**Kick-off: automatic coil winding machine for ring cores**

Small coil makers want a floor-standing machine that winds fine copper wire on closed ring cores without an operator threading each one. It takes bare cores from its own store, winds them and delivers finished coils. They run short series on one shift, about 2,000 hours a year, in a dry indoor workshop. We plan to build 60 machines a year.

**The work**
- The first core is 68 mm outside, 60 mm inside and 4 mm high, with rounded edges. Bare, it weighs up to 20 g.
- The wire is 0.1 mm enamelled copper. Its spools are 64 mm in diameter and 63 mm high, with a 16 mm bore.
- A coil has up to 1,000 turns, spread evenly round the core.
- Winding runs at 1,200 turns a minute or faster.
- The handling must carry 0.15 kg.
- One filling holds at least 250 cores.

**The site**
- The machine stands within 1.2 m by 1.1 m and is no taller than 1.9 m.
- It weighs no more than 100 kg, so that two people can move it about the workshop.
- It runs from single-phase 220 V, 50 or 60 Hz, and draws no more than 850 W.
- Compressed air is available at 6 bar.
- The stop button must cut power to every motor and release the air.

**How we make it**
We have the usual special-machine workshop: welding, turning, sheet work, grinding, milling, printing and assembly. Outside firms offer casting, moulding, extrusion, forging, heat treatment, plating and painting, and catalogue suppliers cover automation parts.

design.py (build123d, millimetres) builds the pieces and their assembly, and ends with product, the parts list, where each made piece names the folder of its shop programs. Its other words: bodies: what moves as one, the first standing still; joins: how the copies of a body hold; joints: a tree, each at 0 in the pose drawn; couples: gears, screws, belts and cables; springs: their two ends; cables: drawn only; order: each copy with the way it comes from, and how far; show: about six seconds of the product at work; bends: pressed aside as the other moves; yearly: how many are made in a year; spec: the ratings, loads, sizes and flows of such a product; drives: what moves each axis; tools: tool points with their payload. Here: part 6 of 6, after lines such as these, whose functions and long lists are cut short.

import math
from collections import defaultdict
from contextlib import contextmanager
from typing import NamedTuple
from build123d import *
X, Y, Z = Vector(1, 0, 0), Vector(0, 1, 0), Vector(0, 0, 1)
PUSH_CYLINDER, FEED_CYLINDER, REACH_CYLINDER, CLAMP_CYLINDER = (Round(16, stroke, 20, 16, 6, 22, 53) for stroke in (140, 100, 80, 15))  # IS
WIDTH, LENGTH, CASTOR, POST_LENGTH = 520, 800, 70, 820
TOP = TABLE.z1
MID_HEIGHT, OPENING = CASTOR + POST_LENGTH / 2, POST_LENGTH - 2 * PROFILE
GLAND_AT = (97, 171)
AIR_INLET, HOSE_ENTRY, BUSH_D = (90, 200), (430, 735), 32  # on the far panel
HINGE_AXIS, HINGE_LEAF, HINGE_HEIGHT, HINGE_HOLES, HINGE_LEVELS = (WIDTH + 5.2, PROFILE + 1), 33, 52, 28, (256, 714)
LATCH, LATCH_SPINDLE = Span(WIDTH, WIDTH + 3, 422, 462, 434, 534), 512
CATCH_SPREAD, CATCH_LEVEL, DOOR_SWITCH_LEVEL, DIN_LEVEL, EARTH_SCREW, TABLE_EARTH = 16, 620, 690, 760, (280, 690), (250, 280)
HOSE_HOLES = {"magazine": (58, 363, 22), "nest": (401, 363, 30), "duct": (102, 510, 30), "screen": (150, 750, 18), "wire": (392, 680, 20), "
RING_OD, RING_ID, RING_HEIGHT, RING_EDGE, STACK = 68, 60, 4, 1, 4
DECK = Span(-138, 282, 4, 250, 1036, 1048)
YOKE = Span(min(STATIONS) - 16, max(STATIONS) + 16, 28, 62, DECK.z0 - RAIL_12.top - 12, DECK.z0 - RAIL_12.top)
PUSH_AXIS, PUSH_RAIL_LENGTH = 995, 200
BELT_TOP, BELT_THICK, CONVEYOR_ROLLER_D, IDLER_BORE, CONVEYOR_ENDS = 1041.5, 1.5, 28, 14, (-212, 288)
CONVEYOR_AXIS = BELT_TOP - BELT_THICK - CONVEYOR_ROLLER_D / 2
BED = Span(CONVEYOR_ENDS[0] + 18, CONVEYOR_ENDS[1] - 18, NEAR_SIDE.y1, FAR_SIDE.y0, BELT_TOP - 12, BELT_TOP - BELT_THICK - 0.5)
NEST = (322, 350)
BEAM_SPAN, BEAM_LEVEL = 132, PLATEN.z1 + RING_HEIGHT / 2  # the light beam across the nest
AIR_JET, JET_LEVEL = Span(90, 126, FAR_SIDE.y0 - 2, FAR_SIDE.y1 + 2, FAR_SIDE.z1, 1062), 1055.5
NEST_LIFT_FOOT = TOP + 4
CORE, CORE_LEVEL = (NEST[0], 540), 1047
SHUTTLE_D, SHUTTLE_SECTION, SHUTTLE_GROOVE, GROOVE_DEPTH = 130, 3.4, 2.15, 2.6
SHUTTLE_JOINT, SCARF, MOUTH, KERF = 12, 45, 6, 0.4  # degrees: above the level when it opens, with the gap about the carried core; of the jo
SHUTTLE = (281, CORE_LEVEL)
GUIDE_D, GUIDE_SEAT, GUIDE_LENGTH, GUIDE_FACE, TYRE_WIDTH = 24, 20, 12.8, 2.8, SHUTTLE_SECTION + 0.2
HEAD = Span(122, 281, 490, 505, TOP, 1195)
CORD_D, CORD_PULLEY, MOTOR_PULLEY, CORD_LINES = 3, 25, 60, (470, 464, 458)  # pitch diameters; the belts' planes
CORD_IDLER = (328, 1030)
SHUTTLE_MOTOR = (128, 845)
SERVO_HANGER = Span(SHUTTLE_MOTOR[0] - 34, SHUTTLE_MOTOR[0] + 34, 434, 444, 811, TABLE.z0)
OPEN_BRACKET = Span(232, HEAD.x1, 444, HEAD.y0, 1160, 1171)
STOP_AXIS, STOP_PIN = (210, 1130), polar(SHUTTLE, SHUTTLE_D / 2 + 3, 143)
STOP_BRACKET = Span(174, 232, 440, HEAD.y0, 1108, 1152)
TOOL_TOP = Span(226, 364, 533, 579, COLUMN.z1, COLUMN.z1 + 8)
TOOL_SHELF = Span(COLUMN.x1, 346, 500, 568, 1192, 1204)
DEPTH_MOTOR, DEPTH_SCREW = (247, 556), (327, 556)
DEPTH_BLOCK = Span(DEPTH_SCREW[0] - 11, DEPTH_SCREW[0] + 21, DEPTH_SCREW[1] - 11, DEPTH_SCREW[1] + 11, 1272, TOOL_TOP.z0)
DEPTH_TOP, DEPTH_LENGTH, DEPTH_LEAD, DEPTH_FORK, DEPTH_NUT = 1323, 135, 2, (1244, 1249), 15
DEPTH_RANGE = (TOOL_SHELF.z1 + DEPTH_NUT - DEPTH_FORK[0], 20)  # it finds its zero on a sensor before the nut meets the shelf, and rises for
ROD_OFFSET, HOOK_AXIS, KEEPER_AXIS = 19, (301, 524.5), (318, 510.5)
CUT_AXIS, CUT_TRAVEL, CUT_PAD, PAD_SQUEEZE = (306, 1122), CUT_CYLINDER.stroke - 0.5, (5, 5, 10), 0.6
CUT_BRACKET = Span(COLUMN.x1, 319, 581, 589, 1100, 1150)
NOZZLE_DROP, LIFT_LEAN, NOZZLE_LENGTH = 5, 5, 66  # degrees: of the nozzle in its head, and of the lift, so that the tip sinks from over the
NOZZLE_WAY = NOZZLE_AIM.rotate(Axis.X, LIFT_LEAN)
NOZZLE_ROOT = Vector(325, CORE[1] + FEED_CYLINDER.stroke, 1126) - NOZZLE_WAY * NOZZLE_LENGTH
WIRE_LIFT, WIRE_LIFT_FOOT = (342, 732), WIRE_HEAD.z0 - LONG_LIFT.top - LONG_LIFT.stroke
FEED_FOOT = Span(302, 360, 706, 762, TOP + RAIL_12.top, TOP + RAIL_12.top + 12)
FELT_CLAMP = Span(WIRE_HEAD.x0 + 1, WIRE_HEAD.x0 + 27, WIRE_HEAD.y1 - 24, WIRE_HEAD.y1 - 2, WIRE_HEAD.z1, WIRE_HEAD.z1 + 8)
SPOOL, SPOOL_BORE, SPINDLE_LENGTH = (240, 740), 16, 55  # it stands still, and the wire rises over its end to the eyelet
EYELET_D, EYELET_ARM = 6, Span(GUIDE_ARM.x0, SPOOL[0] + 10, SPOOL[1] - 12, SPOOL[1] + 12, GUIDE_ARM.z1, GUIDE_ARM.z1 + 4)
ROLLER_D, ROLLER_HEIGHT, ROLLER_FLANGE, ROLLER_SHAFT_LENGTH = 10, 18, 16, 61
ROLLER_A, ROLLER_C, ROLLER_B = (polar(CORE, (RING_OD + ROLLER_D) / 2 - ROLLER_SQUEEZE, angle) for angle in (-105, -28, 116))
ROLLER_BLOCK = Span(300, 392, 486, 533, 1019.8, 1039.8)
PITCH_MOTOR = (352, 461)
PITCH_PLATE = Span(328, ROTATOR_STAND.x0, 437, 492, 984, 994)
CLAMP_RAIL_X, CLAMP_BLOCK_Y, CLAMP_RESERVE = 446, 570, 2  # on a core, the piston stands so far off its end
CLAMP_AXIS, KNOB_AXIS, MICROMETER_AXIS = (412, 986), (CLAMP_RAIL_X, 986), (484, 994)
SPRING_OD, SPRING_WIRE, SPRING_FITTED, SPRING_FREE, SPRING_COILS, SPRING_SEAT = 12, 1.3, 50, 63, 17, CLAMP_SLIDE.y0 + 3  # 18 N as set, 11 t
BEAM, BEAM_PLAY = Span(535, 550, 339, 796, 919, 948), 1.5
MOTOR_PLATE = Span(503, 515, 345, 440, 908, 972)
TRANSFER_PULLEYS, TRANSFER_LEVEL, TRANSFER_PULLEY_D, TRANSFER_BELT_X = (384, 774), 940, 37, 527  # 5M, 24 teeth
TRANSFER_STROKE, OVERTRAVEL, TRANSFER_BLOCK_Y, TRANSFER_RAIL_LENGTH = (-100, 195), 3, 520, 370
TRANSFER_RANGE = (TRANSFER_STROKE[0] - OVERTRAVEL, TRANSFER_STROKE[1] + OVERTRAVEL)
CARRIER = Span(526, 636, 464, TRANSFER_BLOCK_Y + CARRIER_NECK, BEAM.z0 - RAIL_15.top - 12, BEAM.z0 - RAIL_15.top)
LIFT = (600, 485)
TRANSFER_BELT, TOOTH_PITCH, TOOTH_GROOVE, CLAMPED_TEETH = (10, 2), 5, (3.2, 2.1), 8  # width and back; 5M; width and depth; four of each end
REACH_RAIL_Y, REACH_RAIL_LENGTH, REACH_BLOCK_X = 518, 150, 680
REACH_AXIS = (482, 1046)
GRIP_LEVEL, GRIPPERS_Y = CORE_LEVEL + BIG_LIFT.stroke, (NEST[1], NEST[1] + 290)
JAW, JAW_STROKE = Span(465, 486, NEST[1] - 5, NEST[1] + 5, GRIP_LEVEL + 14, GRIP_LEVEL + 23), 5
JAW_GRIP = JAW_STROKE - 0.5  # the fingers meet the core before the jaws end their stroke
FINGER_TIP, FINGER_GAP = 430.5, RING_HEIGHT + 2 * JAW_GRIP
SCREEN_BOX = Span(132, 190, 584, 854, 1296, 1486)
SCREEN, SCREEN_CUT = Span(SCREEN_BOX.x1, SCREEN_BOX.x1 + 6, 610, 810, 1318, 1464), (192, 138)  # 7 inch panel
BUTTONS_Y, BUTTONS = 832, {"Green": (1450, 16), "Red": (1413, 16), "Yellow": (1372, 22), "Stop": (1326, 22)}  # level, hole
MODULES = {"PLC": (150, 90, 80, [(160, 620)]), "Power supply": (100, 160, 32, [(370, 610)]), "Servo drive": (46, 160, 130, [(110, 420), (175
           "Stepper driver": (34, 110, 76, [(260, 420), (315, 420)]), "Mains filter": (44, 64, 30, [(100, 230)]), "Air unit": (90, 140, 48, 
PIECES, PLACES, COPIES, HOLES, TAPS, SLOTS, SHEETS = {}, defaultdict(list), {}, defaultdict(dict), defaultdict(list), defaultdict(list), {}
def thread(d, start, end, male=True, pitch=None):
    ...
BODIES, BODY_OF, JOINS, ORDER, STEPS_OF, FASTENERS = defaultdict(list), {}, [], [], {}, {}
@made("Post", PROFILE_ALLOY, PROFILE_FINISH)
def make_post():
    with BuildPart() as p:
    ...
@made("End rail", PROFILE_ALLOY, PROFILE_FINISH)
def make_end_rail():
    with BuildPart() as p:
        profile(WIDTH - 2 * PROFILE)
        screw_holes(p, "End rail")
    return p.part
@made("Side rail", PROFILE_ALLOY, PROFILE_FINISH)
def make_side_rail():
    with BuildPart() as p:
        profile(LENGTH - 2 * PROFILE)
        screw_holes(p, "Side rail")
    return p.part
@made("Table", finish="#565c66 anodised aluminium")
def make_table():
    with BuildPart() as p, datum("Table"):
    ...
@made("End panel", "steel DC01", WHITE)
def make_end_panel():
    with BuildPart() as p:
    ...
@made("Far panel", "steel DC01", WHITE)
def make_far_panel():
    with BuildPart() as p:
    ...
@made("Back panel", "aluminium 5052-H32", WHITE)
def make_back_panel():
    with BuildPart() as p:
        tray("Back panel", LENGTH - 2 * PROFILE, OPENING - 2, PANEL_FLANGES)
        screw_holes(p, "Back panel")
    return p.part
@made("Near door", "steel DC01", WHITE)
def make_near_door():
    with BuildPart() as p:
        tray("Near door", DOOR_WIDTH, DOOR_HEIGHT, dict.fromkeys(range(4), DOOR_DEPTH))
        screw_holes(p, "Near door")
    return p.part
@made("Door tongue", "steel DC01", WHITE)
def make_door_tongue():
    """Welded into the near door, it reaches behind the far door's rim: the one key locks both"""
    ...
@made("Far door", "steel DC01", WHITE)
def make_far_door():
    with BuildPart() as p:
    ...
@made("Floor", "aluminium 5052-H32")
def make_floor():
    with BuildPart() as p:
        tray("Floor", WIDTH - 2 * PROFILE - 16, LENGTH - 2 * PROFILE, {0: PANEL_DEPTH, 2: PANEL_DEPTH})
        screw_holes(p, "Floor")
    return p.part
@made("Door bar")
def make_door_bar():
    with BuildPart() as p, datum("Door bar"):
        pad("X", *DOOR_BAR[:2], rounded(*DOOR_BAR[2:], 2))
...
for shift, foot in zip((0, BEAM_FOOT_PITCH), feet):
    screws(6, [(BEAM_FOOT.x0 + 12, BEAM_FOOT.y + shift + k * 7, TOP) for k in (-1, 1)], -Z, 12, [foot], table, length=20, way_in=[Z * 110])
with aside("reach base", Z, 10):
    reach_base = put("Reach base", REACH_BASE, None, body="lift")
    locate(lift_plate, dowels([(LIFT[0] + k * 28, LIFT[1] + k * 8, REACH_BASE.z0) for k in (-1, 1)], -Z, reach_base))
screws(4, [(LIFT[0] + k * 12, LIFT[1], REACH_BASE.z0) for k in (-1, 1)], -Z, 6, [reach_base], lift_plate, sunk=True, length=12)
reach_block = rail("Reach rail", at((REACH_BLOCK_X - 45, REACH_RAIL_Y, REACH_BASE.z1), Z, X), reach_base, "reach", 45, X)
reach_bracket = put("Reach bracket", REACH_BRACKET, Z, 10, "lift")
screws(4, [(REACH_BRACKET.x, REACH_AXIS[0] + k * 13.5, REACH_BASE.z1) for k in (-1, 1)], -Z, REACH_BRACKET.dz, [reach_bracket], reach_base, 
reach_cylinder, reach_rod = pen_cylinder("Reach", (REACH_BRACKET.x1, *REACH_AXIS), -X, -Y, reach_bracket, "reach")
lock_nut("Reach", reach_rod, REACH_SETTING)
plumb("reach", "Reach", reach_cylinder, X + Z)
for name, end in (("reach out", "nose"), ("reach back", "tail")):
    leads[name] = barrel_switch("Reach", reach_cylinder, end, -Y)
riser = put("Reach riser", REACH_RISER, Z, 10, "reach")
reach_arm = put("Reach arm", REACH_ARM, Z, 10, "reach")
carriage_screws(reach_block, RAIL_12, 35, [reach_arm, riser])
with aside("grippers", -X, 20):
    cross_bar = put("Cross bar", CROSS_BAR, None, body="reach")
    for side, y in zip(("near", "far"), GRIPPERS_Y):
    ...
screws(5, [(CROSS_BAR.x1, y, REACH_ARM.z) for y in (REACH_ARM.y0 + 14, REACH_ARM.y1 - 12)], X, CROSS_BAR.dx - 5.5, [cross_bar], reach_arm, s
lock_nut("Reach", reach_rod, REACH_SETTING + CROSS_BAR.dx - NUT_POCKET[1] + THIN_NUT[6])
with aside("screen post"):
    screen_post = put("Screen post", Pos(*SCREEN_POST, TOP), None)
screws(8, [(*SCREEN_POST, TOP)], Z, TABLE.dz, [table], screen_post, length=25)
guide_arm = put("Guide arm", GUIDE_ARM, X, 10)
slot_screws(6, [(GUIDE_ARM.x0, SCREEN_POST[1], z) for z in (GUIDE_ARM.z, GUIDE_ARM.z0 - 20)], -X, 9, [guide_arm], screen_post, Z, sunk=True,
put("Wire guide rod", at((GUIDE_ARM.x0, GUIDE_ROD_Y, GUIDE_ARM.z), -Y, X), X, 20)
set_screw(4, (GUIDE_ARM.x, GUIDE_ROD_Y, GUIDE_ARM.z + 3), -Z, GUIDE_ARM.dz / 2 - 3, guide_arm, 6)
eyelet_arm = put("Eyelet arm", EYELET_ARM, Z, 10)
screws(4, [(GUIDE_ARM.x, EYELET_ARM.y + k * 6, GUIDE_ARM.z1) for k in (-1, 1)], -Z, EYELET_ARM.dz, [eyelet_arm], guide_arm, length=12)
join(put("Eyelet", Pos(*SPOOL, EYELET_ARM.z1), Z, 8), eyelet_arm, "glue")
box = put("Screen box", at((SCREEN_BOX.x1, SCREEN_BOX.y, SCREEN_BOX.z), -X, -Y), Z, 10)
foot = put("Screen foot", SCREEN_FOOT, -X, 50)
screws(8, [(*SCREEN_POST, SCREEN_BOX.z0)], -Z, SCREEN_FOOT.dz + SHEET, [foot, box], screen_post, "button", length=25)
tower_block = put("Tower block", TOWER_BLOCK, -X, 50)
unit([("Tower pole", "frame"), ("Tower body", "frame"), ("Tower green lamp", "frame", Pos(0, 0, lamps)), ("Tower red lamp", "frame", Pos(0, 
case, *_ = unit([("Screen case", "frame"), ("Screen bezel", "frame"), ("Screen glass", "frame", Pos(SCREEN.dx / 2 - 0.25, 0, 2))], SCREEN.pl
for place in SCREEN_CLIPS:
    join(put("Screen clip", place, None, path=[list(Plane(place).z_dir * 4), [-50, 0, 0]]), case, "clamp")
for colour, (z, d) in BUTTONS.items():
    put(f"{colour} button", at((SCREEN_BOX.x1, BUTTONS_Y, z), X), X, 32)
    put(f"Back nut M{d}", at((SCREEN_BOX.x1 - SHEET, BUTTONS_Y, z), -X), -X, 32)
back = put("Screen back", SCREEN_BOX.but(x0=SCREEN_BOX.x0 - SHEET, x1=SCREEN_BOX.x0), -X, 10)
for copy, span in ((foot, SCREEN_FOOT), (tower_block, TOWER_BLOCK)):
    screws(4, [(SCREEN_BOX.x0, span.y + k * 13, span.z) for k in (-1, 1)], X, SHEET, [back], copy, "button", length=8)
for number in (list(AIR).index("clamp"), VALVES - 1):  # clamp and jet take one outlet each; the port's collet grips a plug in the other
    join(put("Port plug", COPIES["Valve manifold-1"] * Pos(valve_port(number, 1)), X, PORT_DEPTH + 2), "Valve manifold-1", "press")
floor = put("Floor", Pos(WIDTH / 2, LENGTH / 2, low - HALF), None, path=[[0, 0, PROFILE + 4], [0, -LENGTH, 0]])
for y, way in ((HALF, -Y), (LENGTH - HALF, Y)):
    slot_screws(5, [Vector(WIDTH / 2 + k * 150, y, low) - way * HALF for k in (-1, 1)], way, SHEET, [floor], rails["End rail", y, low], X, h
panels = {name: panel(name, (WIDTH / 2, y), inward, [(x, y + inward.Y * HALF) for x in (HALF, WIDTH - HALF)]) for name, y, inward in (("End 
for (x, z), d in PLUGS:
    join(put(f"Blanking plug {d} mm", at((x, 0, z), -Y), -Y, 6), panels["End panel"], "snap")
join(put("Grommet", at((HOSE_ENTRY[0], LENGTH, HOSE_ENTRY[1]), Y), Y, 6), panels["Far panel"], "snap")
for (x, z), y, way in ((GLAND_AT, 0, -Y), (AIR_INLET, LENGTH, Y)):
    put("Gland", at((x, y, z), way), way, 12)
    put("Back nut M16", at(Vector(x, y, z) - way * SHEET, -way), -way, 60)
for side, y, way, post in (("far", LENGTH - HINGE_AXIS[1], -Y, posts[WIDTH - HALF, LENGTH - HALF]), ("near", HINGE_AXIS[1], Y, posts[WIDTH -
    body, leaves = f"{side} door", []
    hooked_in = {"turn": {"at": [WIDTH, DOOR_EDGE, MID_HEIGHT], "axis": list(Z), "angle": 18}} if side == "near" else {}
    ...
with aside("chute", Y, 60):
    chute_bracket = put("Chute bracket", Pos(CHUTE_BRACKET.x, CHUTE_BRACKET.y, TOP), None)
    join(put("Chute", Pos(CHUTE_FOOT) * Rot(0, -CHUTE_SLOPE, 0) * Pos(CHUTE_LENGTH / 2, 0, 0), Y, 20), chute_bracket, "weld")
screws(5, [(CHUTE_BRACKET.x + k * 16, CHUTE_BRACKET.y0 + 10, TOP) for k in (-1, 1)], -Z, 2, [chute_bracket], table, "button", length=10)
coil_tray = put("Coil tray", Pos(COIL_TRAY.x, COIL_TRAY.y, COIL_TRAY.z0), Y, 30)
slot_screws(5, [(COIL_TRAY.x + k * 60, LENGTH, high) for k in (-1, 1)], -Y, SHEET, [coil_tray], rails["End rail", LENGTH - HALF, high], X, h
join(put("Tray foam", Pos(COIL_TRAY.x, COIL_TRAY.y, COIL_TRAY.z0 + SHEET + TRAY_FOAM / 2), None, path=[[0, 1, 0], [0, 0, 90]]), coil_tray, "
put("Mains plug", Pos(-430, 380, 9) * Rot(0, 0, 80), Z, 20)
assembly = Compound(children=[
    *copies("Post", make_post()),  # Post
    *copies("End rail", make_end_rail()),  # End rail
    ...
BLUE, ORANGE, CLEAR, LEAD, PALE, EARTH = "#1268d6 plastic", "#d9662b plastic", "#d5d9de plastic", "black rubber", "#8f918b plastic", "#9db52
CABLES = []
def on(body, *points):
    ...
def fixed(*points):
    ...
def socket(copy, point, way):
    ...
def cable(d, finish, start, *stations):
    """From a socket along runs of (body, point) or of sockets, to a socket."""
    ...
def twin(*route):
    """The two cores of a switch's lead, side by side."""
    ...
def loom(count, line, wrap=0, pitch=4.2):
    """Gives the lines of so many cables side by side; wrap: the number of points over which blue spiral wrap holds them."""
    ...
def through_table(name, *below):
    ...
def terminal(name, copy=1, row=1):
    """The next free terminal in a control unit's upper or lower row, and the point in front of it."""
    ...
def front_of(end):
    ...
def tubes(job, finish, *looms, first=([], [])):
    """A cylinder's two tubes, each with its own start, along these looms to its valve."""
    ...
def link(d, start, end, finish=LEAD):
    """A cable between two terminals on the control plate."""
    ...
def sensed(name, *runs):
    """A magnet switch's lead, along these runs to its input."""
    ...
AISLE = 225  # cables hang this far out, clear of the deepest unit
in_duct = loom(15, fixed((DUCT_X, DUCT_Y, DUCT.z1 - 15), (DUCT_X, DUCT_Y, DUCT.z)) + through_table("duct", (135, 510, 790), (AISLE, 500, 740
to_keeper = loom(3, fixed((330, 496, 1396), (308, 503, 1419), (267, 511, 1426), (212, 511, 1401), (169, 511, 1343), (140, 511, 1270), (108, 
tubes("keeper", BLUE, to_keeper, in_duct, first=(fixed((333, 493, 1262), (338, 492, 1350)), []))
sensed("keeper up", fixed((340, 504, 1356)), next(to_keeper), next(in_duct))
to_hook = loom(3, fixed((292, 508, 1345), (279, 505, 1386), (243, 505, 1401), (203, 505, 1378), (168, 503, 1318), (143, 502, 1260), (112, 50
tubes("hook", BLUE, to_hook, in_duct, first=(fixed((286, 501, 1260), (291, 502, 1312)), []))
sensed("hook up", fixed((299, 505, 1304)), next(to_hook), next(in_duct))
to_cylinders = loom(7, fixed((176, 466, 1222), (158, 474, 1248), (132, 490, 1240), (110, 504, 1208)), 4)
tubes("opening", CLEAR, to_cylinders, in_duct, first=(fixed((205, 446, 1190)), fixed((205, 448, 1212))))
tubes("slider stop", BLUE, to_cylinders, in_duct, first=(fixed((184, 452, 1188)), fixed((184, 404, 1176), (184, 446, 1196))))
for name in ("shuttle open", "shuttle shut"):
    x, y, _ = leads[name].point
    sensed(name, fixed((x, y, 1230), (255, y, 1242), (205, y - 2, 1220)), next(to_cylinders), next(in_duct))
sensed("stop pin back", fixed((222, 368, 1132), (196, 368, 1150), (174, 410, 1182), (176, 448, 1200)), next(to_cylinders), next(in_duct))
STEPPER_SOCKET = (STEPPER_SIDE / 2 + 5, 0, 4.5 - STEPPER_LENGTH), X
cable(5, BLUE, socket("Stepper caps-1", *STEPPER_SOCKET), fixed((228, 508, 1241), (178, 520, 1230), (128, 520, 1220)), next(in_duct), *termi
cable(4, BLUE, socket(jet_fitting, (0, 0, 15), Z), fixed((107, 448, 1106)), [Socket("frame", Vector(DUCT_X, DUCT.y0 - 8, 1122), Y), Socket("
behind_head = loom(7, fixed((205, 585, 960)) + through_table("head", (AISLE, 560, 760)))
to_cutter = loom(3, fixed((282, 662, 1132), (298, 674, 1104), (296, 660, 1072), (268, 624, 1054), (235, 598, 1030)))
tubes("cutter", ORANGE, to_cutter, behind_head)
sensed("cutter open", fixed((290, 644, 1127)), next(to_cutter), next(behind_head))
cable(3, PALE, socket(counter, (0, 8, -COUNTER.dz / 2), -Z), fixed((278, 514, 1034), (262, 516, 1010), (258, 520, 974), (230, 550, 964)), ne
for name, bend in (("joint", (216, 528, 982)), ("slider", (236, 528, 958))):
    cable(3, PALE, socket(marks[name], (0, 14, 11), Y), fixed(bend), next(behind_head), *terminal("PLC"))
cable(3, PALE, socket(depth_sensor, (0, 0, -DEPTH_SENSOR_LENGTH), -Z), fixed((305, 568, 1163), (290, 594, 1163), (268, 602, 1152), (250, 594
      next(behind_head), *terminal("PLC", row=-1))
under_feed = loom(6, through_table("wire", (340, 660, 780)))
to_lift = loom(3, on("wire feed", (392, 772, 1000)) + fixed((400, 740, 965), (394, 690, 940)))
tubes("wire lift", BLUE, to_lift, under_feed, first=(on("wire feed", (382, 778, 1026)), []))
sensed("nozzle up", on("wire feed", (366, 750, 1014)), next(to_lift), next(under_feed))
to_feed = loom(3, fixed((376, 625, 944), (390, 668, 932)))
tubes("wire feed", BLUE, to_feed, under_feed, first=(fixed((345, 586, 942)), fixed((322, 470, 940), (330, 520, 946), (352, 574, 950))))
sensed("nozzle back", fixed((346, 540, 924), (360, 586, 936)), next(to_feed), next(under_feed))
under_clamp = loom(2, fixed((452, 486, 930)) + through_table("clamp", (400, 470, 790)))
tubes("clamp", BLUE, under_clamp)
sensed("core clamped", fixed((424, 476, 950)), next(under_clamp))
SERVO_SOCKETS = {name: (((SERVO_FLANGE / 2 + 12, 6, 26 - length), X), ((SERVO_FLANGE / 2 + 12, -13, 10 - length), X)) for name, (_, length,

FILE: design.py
for spot, d, row in zip(SERVO_SOCKETS["Shuttle"], (6, 5), (-1, 1)):
    start = socket("Shuttle servo-1", *spot)
    cable(d, LEAD, start, fixed((AISLE, start.point.Y - 20, 790)), *terminal("Servo drive", 1, row))

# ---- Nest, rotator and transfer motor
under_nest = loom(9, through_table("nest", (370, 363, 800)), pitch=5.1)
along_table = loom(5, fixed((386, 278, 910), (408, 284, 910), (418, 302, 916), (415, 322, 926), (408, 341, 929)), 4)
tubes("nest", CLEAR, along_table, under_nest, first=(fixed((358, 302, 942), (368, 284, 918)), []))
sensed("nest up", fixed((344, 342, 916), (362, 296, 910)), next(along_table), next(under_nest))
clear_of_fingers = [Socket("frame", Vector(362, 261, BEAM_LEVEL), X), Socket("frame", Vector(374, 261, BEAM_LEVEL - 12), -Z), Socket("frame", Vector(374, 261, 1008), -Z)]
for k, drop in enumerate((clear_of_fingers + fixed((358, 248, 962), (352, 258, 924), (366, 272, 911)), fixed((364, 448, 1040), (381, 432, 1028), (376, 372, 996), (366, 310, 962), (364, 284, 930)))):
    cable(4, BLUE, socket(f"Ring sensor-{k + 1}", (0, 0, 9), Z), drop, next(along_table), next(under_nest), *terminal("PLC"))
cable(5, LEAD, socket("Stepper caps-2", *STEPPER_SOCKET), fixed((368, 402, 932), (394, 374, 926)), next(under_nest), *terminal("Stepper driver", 1))
for spot, d, row, z in zip(SERVO_SOCKETS["Transfer"], (5.5, 5), (-1, 1), (934, 953)):
    cable(d, LEAD, socket("Transfer servo-1", *spot), fixed((432, 316, z), (408, 318, z + 4), (398, 346, z)), next(under_nest), *terminal("Servo drive", 2, row))
cable(2.5, PALE, socket(home, (-15, 0, 3.5), -X), fixed((557, 355, 918), (535, 334, 906), (460, 332, 906), (428, 340, 918), (410, 352, 920)), next(under_nest), *terminal("PLC"))

# ---- Magazine and conveyor
under_deck = loom(4, fixed((0, 345, 938), (30, 355, 932), (53, 361, 920)) + through_table("magazine", (70, 363, 822), (110, 363, 800), (AISLE, 350, 760)), 3)
tubes("pusher", BLUE, under_deck, first=(fixed((0, 240, 970), (-28, 305, 950)), fixed((0, 400, 976), (-26, 356, 956))))
sensed("rings pushed out", fixed((0, 396, 986), (-30, 358, 962)), next(under_deck))
cable(4, LEAD, socket("Gearmotor-1", (0, 0, -92), -Z), fixed((-190, 599, 1016), (-150, 548, 990), (-70, 365, 948)), next(under_deck), *terminal("Motor terminals", row=-1))

# ---- Grippers and lift: one hanging loop gives them slack for the whole travel
ENTRY_X, ENTRY_Z = HOSE_ENTRY
hanging = loom(14, on("carriage", (800, 520, 930), (780, 590, 800)) + fixed((690, 740, 735), (590, 835, 730), (500, 880, 733), (440, 852, ENTRY_Z), (ENTRY_X, LENGTH + 12, ENTRY_Z), (ENTRY_X, LENGTH - 12, ENTRY_Z),
                                                                          (ENTRY_X, LENGTH - 40, ENTRY_Z), (350, 620, 700)), 7)
on_arm = loom(6, on("reach", (640, 396, 1100), (690, 404, 1092), (760, 430, 1068)) + on("lift", (800, 480, 1000)), 4)
for side, y, finish, run in (("near", GRIPPERS_Y[0], BLUE, [(580, 356, 1100), (610, 380, 1101)]), ("far", GRIPPERS_Y[1], ORANGE, [(596, 612, 1108), (594, 520, 1100), (596, 430, 1098), (616, 400, 1100)])):
    to_gripper = loom(3, on("reach", *run), len(run))
    tubes(f"{side} gripper", finish, to_gripper, on_arm, hanging)
    sensed(f"{side} core held", on("reach", (554, y + 20, 1082), (564, y + 14, 1100)), next(to_gripper), next(on_arm), next(hanging))
tubes("reach", BLUE, hanging, first=(on("lift", (680, 446, 1062), (770, 450, 1040), (796, 490, 985)), on("lift", (782, 468, 1062), (800, 492, 1000))))
tubes("lift", CLEAR, hanging, first=(on("carriage", (680, 530, 972), (765, 515, 985)), on("carriage", (680, 530, 945), (765, 510, 975))))
for name in ("reach out", "reach back"):
    sensed(name, on("lift", (leads[name].point.X + 16, 452, 1042), (772, 454, 1028), (794, 488, 985)), next(hanging))
for name, bends in (("grippers up", [(603, 462, 960), (630, 452, 950)]), ("grippers down", [(603, 461, 907), (630, 452, 902)])):
    sensed(name, on("carriage", *bends, (700, 462, 950), (770, 495, 980)), next(hanging))

# ---- Screen box
POST_X, POST_Y, _ = HOSE_HOLES["screen"]
down_post = loom(6, fixed((POST_X, POST_Y, SCREEN_BOX.z0 + 8), (POST_X, POST_Y, SCREEN_BOX.z0 - 12), (POST_X, POST_Y, 1100)) + through_table("screen", (AISLE, 640, 780)))
cable(4, PALE, socket(case, (-30 - SCREEN.dx / 2, POST_Y - SCREEN.y, -35), -X), fixed((144, POST_Y, 1335)), next(down_post), *terminal("PLC", row=-1))
cable(4, PALE, socket("Tower pole-1", (0, 0, -11), -Z), fixed((146, 804, 1440), (142, 780, 1350)), next(down_post), *terminal("PLC", row=-1))
for colour, (z, _) in BUTTONS.items():
    twin(socket(f"{colour} button-1", (0, 0, -30), -Z), fixed((144, 812, z), (144, 780, (z + 2 * 1324) / 3)), next(down_post), *terminal("Safety relay" if colour in ("Stop", "Yellow") else "PLC"))

# ---- Supply and control plate
GLAND_X, GLAND_Z = GLAND_AT
mains_lead = (socket("Mains plug-1", (0, 0, 0), -X),
              fixed((-421, 281, 4), (-351, 194, 4), (-170, 43, 4), (-70, -22, 4), (20, -48, 4), (100, -72, 4), (160, -104, 4), (166, -136, 6), (130, -142, 30), (116, -130, 92), (106, -92, 146)),
              [Socket("frame", Vector(GLAND_X, y, GLAND_Z), Y) for y in (-32, 16)], fixed((150, 70, 200), (AISLE, 90, 450)))
cable(7, LEAD, *mains_lead, terminal("Breaker", row=-1)[1])
cable(3, EARTH, *mains_lead, *terminal("Earth block"))  # its earth core, which leaves the sheath inside the cabinet
cable(8, BLUE, socket("Air unit-1", (MODULES["Air unit"][0] / 2, 0, 24), X), fixed((75, 520, 380), (90, 680, 230)),
      [Socket("frame", Vector(AIR_INLET[0], LENGTH + y, AIR_INLET[1]), Y) for y in (-16, 32)], fixed((90, 880, 150)), Socket("frame", Vector(70, 930, 4), Z * 0.3 - Y))
cable(8, BLUE, socket("Air unit-1", (0, -45, MODULES["Air unit"][2]), Z), fixed((135, 392, 300)), socket("Valve manifold-1", (110, 28, MODULES["Valve manifold"][2]), Z))
link(6, terminal("Breaker"), terminal("Mains filter"))
for name in ("Contactor", "Power supply"):
    link(6, terminal("Mains filter", row=-1), terminal(name))
link(5, terminal("Power supply", row=-1), terminal("Terminal row"))
link(5, terminal("Terminal row"), terminal("Contactor"))
link(5, terminal("Contactor", row=-1), terminal("Motor terminals"))
link(3, terminal("PLC", row=-1), terminal("Motor terminals"), PALE)  # the coil of the conveyor's relay
for copy in (1, 2):
    link(6, terminal("Contactor", row=-1), terminal("Servo drive", copy))
    link(4, terminal("Safety relay", row=-1), terminal("Servo drive", copy), PALE)
    link(4, terminal("Motor terminals", row=-1), terminal("Stepper driver", copy))
    for name in ("Servo drive", "Stepper driver"):
        link(4, terminal("PLC", row=-1), terminal(name, copy, -1), PALE)
for name in ("PLC", "Safety relay"):
    link(4, terminal("Terminal row"), terminal(name))
link(3, terminal("Safety relay"), terminal("Contactor"), PALE)
link(3, terminal("Contactor", row=-1), terminal("Safety relay", row=-1), PALE)  # the mirror contact
link(3, terminal("Safety relay", row=-1), terminal("PLC"), PALE)
link(3, terminal("PLC"), front_of(socket("Air unit-1", (30, 55, MODULES["Air unit"][2]), Z)), PALE)  # the pressure switch
link(4, terminal("Motor terminals", row=-1), front_of(socket("Valve manifold-1", (-116, -28, MODULES["Valve manifold"][2]), Z)))
link(3, terminal("Safety relay", row=-1), front_of(socket("Air unit-1", (-30, 55, MODULES["Air unit"][2]), Z)), PALE)
link(6, terminal("PLC", row=-1), front_of(socket("Valve manifold-1", (-116, 28, MODULES["Valve manifold"][2]), Z)), PALE)
cable(4, PALE, socket(door_switch, (-7, 0, 14), -X), fixed((484, 360, DOOR_SWITCH_LEVEL), (430, 320, DOOR_SWITCH_LEVEL)), *terminal("Safety relay"))
for name, copy in (("Servo drive", 1), ("Servo drive", 2), ("Mains filter", 1), ("Power supply", 1)):
    link(3, terminal("Earth block"), terminal(name, copy), EARTH)
EARTH_RUNS = {"plate": [(110, EARTH_SCREW[0], EARTH_SCREW[1] - 24), (66, EARTH_SCREW[0], EARTH_SCREW[1] - 30)], "table": [(AISLE + 20, 240, 800), (250, 232, 868)], "End panel": [(AISLE, 120, 660), (80, 30, 700)],
              "Far panel": [(AISLE, 600, 660), (80, 770, 700)], "Back panel": [(AISLE, 110, 670), (100, 52, 690), (40, 51, 700), (22, 46, 718)]}
for name, lug in lugs.items():
    end, (_, start) = socket(lug, (LUG_REACH, 0, 2.5), X), terminal("Earth block", row=-1)
    if "door" in name:
        run = fixed((AISLE + 30, (start.point.Y + end.point.Y) / 2, 480), end.point + end.way * 60 - Vector(80, 0, 40)) + on(end.body, end.point + end.way * 30 - X * 16)
    else:
        run = fixed(*EARTH_RUNS[name])
    cable(3, EARTH, start, fixed((AISLE - 60, start.point.Y - 20, start.point.Z - 16)), run, end)

# ---- Winding wire as the cutter leaves it, drawn thicker than its 0.1 mm
TAIL = NOZZLE_ROOT + NOZZLE_WAY * NOZZLE_LENGTH
over_end = [(SPOOL[0] + r, SPOOL[1], z) for r, z in ((35, TOP + 58), (30, TOP + 100), (2, EYELET_ARM.z0 - 12), (0, EYELET_ARM.z0), (0, EYELET_ARM.z1 + 3))]
cable(0.3, "copper", socket("Wire spool-1", (22, 0, 30), X + Z), fixed(*over_end, (256, 762, 1094), (320, 850, 1076), (330, 867, 1088), (336, 858, 1097)),
      on("wire lift", *[leaned(FELT_CLAMP.x, y, FELT_CLAMP.z) for y in (FELT_CLAMP.y1 + 20, FELT_CLAMP.y1, FELT_CLAMP.y0)], *[NOZZLE_ROOT + NOZZLE_WAY * s for s in (-6, 10, NOZZLE_LENGTH - 10, NOZZLE_LENGTH + 3)]),
      Socket("wire lift", TAIL + Vector(-14, -5, -4), X + Y * 0.3 + Z * 0.3))

# ================================================================ Product
for name, taps in HOLES.items():
    if "bought" in PIECES[name] or name in ("Buffer block", "Clamp plate"):
        PIECES[name]["threads"] = PIECES[name].get("threads", []) + [
            thread(d, [round(v, 3) for v in point], [round(v, 3) for v in point + way * depth], male=False) for kind, d, point, way, depth in taps.values() if kind == "tapped"]


def hinge(name, at, axis, on="frame", **more):
    return {"name": name, "type": "hinge", "on": on, "moves": name, "at": list(at), "axis": list(axis), **more}


def slide(name, at, axis, span, on="frame", **more):
    return {"name": name, "type": "slide", "on": on, "moves": name, "at": list(at), "axis": list(axis), "range": list(span), **more}


AIR_AXES = {  # cylinder and its copy, place, way of the stroke, carrying body
    "pusher": ("Push", 1, (DECK.x, YOKE.y, PUSH_AXIS), Y, "frame"),
    "nest": ("Small lift", 1, (*NEST, NEST_LIFT_FOOT + 40), Z, "frame"),
    "lift": ("Big lift", 1, (*LIFT, CARRIER.z1 + 40), -Z, "carriage"),
    "reach": ("Reach", 1, (REACH_BLOCK_X, *REACH_AXIS), -X, "lift"),
    "clamp": ("Clamp", 1, (CLAMP_AXIS[0], CLAMP_BLOCK_Y, CLAMP_AXIS[1]), Y, "frame"),
    "opening": ("Opening", 1, (OPEN_BRACKET.x, OPEN_BRACKET.y, OPEN_BRACKET.z), Z, "frame"),
    "slider stop": ("Stop", 1, (STOP_AXIS[0], STOP_BRACKET.y0, STOP_AXIS[1]), Y, "frame"),
    "hook": ("Hook", 1, (*HOOK_AXIS, TOOL_SHELF.z), -Z, "frame"),
    "keeper": ("Keeper", 1, (*KEEPER_AXIS, TOOL_SHELF.z), -Z, "frame"),
    "wire feed": ("Feed", 1, (*WIRE_LIFT, FEED_FOOT.z0), -Y, "frame"),
    "wire lift": ("Long lift", 1, leaned(*WIRE_LIFT, WIRE_LIFT_FOOT + 40), -LEAN_UP, "wire feed"),
    "cutter": ("Cutter", 1, (CUT_AXIS[0], CUT_BRACKET.y, CUT_AXIS[1]), -Y, "frame")}
TRAVEL = {job: CYLINDERS[name].stroke for job, (name, *_) in AIR_AXES.items()} | {"cutter": CUT_TRAVEL, "clamp": CLAMP_CYLINDER.stroke - CLAMP_RESERVE}
SHUTTLE_RATIO = MOTOR_PULLEY / CORD_PULLEY * GUIDE_D / (SHUTTLE_D - 2 * SHUTTLE_SECTION)  # 3000 rpm at the motor give 1400
TRANSFER_LEAD = 24 * TOOTH_PITCH  # mm a turn
JAWS = [(side, level, y, k + 1) for k, (side, y) in enumerate(zip(("near", "far"), GRIPPERS_Y)) for level in ("upper", "lower")]

joints = [
    slide("carriage", (BEAM.x, TRANSFER_BLOCK_Y, BEAM.z0), Y, TRANSFER_RANGE),
    *[slide(job, place, way, (0, TRAVEL[job]), on) for job, (*_, place, way, on) in AIR_AXES.items()],
    *[slide(f"{side} {level} jaw", (JAW.x1, y, GRIP_LEVEL), -Z if level == "upper" else Z, (0, JAW_STROKE), "reach") for side, level, y, _ in JAWS],
    *[hinge(f"{side} pinion", (JAW.x1 + 5, y, GRIP_LEVEL), X, "reach") for side, y in zip(("near", "far"), GRIPPERS_Y)],
    hinge("core", (*CORE, CORE_LEVEL), Z, lifts_off=True),
    slide("next core", (*NEST, BELT_TOP), Z, (0, 2 * RING_HEIGHT), "nest", loose=True),  # it lies on the belt and the platen's tongue, and goes up with the platen
    hinge("conveyor", (CONVEYOR_ENDS[0], BED.y, CONVEYOR_AXIS), Y), hinge("conveyor idler", (CONVEYOR_ENDS[1], BED.y, CONVEYOR_AXIS), Y),
    hinge("transfer motor", (MOTOR_PLATE.x, TRANSFER_PULLEYS[0], TRANSFER_LEVEL), X), hinge("transfer idler", (TRANSFER_BELT_X, TRANSFER_PULLEYS[1], TRANSFER_LEVEL), X),
    hinge("pitch motor", (*PITCH_MOTOR, PITCH_PLATE.z), Z), hinge("roller A", (*ROLLER_A, ROLLER_BLOCK.z), Z), hinge("roller C", (*ROLLER_C, ROLLER_BLOCK.z), Z),
    hinge("roller B", (*ROLLER_B, ROLLER_BLOCK.z), Z, "clamp"),
    hinge("shuttle motor", (SHUTTLE_MOTOR[0], SERVO_HANGER.y, SHUTTLE_MOTOR[1]), Y),
    *[hinge(body, (x, HEAD.y, z), Y, "opening" if body == "top guide" else "frame") for body, (x, z) in GUIDES.items()],
    hinge("belt idler", (CORD_IDLER[0], CORD_LINES[0], CORD_IDLER[1]), Y), hinge("shuttle", (SHUTTLE[0], CORE[1], SHUTTLE[1]), Y),
    hinge("slider", (SHUTTLE[0], CORE[1], SHUTTLE[1]), Y, "shuttle", holds_by=[slider, shuttle]),
    slide("depth stop", (*DEPTH_SCREW, DEPTH_FORK[0]), Z, DEPTH_RANGE), hinge("depth screw", (*DEPTH_SCREW, DEPTH_BLOCK.z), Z), hinge("depth motor", (*DEPTH_MOTOR, TOOL_TOP.z0), Z),
    hinge("near door", (*HINGE_AXIS, MID_HEIGHT), -Z, range=[0, 180], after={"latch": 90, "far door": 90}),
    hinge("far door", (HINGE_AXIS[0], LENGTH - HINGE_AXIS[1], MID_HEIGHT), Z, range=[0, 180], after={"latch": 90}),
    hinge("latch", (WIDTH, LATCH.y, LATCH_SPINDLE), X, "far door", range=[0, 90], holds_by=["Latch spindle-1", "Latch body-1"])]


def belt(follows, drive, wheel, driver, copy):
    return {"follows": follows, "drive": drive, "between": [wheel, driver], "belt": copy}


couples = [
    belt("conveyor idler", "conveyor", "Idler roller-1", "Drive roller-1", "Conveyor belt-1"),
    {**belt("transfer motor", "carriage", "Transfer pulley-1", "Belt clamp-1", "Transfer belt-1"), "ratio": -360 / TRANSFER_LEAD},
    belt("transfer idler", "transfer motor", "Transfer idler-1", "Transfer pulley-1", "Transfer belt-1"),
    belt("roller A", "pitch motor", "Small pulley bore 6-2", "Small pulley bore 5-2", "Pitch belt-1"),
    belt("roller C", "pitch motor", "Small pulley bore 6-3", "Small pulley bore 5-2", "Pitch belt-1"),
    {"follows": "depth screw", "drive": "depth stop", "ratio": -360 / DEPTH_LEAD, "between": ["Depth screw-1", "Depth nut-1"], "unit": True},
    belt("depth motor", "depth screw", "Small pulley bore 5-1", "Small pulley bore 6-1", "Depth belt-1"),
    {**belt("rear guide", "shuttle motor", "Guide pulley-1", "Motor pulley-1", "Motor belt-1"), "ratio": MOTOR_PULLEY / CORD_PULLEY},
    belt("low guide", "rear guide", "Guide pulley-2", "Guide pulley-1", "Head belt-1"),
    belt("belt idler", "rear guide", "Belt idler-1", "Guide pulley-1", "Head belt-1"),
    {"follows": "shuttle", "drive": "rear guide", "between": ["Shuttle-1", "Guide tyre-1"], "friction": True},
    {"follows": "top guide", "drive": "shuttle", "between": ["Guide tyre-3", "Shuttle-1"], "friction": True},
    *[{"follows": f"{side} pinion", "drive": f"{side} upper jaw", "ratio": -360 / (math.pi * PINION_D), "between": [f"Gripper pinion-{k}", f"Gripper jaw-{2 * k - 1}"], "unit": True} for side, level, _, k in JAWS if level == "upper"],
    *[{"follows": f"{side} lower jaw", "drive": f"{side} pinion", "ratio": -math.pi * PINION_D / 360, "between": [f"Gripper jaw-{2 * k}", f"Gripper pinion-{k}"], "unit": True} for side, level, _, k in JAWS if level == "lower"]]

drives = [
    *[{"joint": job, "by": [f"{name} cylinder-{k}", f"{name} piston rod-{k}"], "rated": pull_force(CYLINDERS[name]), "peak": push_force(CYLINDERS[name]), "speed": 400} for job, (name, k, *_) in AIR_AXES.items()],
    *[{"joint": f"{side} upper jaw", "by": [f"Gripper body-{k}", f"Gripper jaw-{2 * k - 1}"], "rated": GRIP_FORCE, "peak": GRIP_FORCE, "speed": 50} for side, level, _, k in JAWS if level == "upper"],
    {"joint": "carriage", "by": ["Transfer servo-1", "Transfer servo shaft-1"], "rated": 33, "peak": 100, "speed": 600},
    {"joint": "conveyor", "by": ["Gearmotor-1", "Gearmotor shaft-1"], "rated": 1.2, "peak": 3, "speed": 540},
    {"joint": "shuttle motor", "by": ["Shuttle servo-1", "Shuttle servo shaft-1"], "rated": 1.27, "peak": 3.8, "speed": 18000},
    {"joint": "pitch motor", "by": ["Stepper stator-2", "Stepper shaft-2"], "rated": 0.5, "peak": 0.65, "speed": 1800},
    {"joint": "depth stop", "by": ["Stepper stator-1", "Stepper shaft-1"], "rated": 400, "peak": 520, "speed": 10}]


def shuttle_at(angle):
    return {"shuttle motor": angle / SHUTTLE_RATIO}


def core_at(angle):
    return {"core": -angle, **dict.fromkeys(("pitch motor", "roller B"), angle * RING_OD / ROLLER_D)}


def out(*jobs):
    return {job: TRAVEL[job] for job in jobs}


def rest(*jobs):
    return dict.fromkeys(jobs, 0)


SCOOP = 60 - SHUTTLE_JOINT  # degrees from the parked joint to just past the wire
CYCLE = [
    (0.5, {**out("pusher", "nest"), "conveyor": 270}),  # a ring leaves each stack, and the first is lifted off the belt
    (0.25, out("reach")), (0.1, {"near upper jaw": JAW_GRIP}), (0.25, rest("reach")),
    (0.4, {"carriage": CORE[1] - NEST[1], **rest("nest"), **out("opening", "clamp")}),
    (0.25, out("reach")), (0.15, out("lift")),  # over the rollers and through the open joint, then down between the rollers
    (0.1, rest("clamp")), (0.1, rest("near upper jaw")), (0.25, rest("reach")),
    (0.1, shuttle_at(-SHUTTLE_JOINT)), (0.1, rest("opening")),  # with the joint level its ends come together in line, and the ring's spring shuts it
    (0.1, out("wire lift", "slider stop")), (0.3, out("wire feed")), (0.1, rest("wire lift")), (0.1, out("cutter")),  # the knife's pad grips the wire's tail
    (0.1, out("wire lift")), (0.05, shuttle_at(0)), (0.1, {**shuttle_at(SCOOP), "slider": SCOOP}),  # the nozzle draws it down across the rim, and the joint's V scoops it up
    (0.1, rest("cutter")), (0.1, rest("wire lift")), (0.5, {**shuttle_at(1080), "slider": 1083}),  # wire is stored under the held slider
    (0.1, out("cutter")), (0.1, rest("cutter")), (0.3, rest("wire feed", "slider stop")),  # it is cut, and the washers take its lead to the horn's side
    (1.3, {**shuttle_at(-720), "slider": 1160, **core_at(360), "carriage": TRANSFER_STROKE[0]}),  # once round the core; it stops with the slider's horn above the hook
    (0.3, out("keeper", "hook")), (0.2, core_at(295)), (0.3, rest("hook", "keeper")),  # the core swings the last lead over the hook, which draws its end out of the V
    (0.25, out("reach")), (0.1, {"far upper jaw": JAW_GRIP}), (0.15, out("opening", "clamp")), (0.15, rest("lift")), (0.25, rest("reach")),
    (0.5, {"carriage": TRANSFER_STROKE[1]}), (0.1, rest("far upper jaw"))]  # the coil slides down the chute into the tray

product = {
    "name": "Automatic toroidal coil winder",
    "yearly": 60,
    "pieces": PIECES,
    "bodies": {"frame": [], **{body: members for body, members in BODIES.items() if body != "frame"}},
    "joins": JOINS,
    "joints": joints,
    "couples": couples,
    "drives": drives,
    "tools": [{"on": f"Lower finger-{k + 1}", "at": [FINGER_TIP + 3, y, GRIP_LEVEL], "payload_kg": 0.15} for k, y in enumerate(GRIPPERS_Y)],
    "bends": [[shuttle, f"{name}-{k}"] for name, k in (("Guide tyre", 3), ("Guide wheel", 3))] + [["Knife pad-1", "Anvil-1"]],
    "springs": [{"copy": "Clamp spring-1", "from": ["clamp", [KNOB_AXIS[0], SPRING_SEAT, KNOB_AXIS[1]]], "to": ["frame", [KNOB_AXIS[0], SPRING_SEAT + SPRING_FITTED, KNOB_AXIS[1]]]}],
    "cables": CABLES,
    "order": ORDER,
    "show": [{"move": move, "seconds": seconds, "steady": "shuttle motor" in move} for seconds, move in CYCLE],
    "spec": {"grams": 75000, "volts": 220, "watts": 850, "flows": [  # all other air stays inside bought valves, tubes and cylinders
        {"of": "air", "bar": 6, "in": [AIR_JET.x, AIR_JET.y, AIR_JET.z1 - 4], "out": [AIR_JET.x, AIR_JET.y0 + 0.5, JET_LEVEL], "bore": 1.5}]},
}
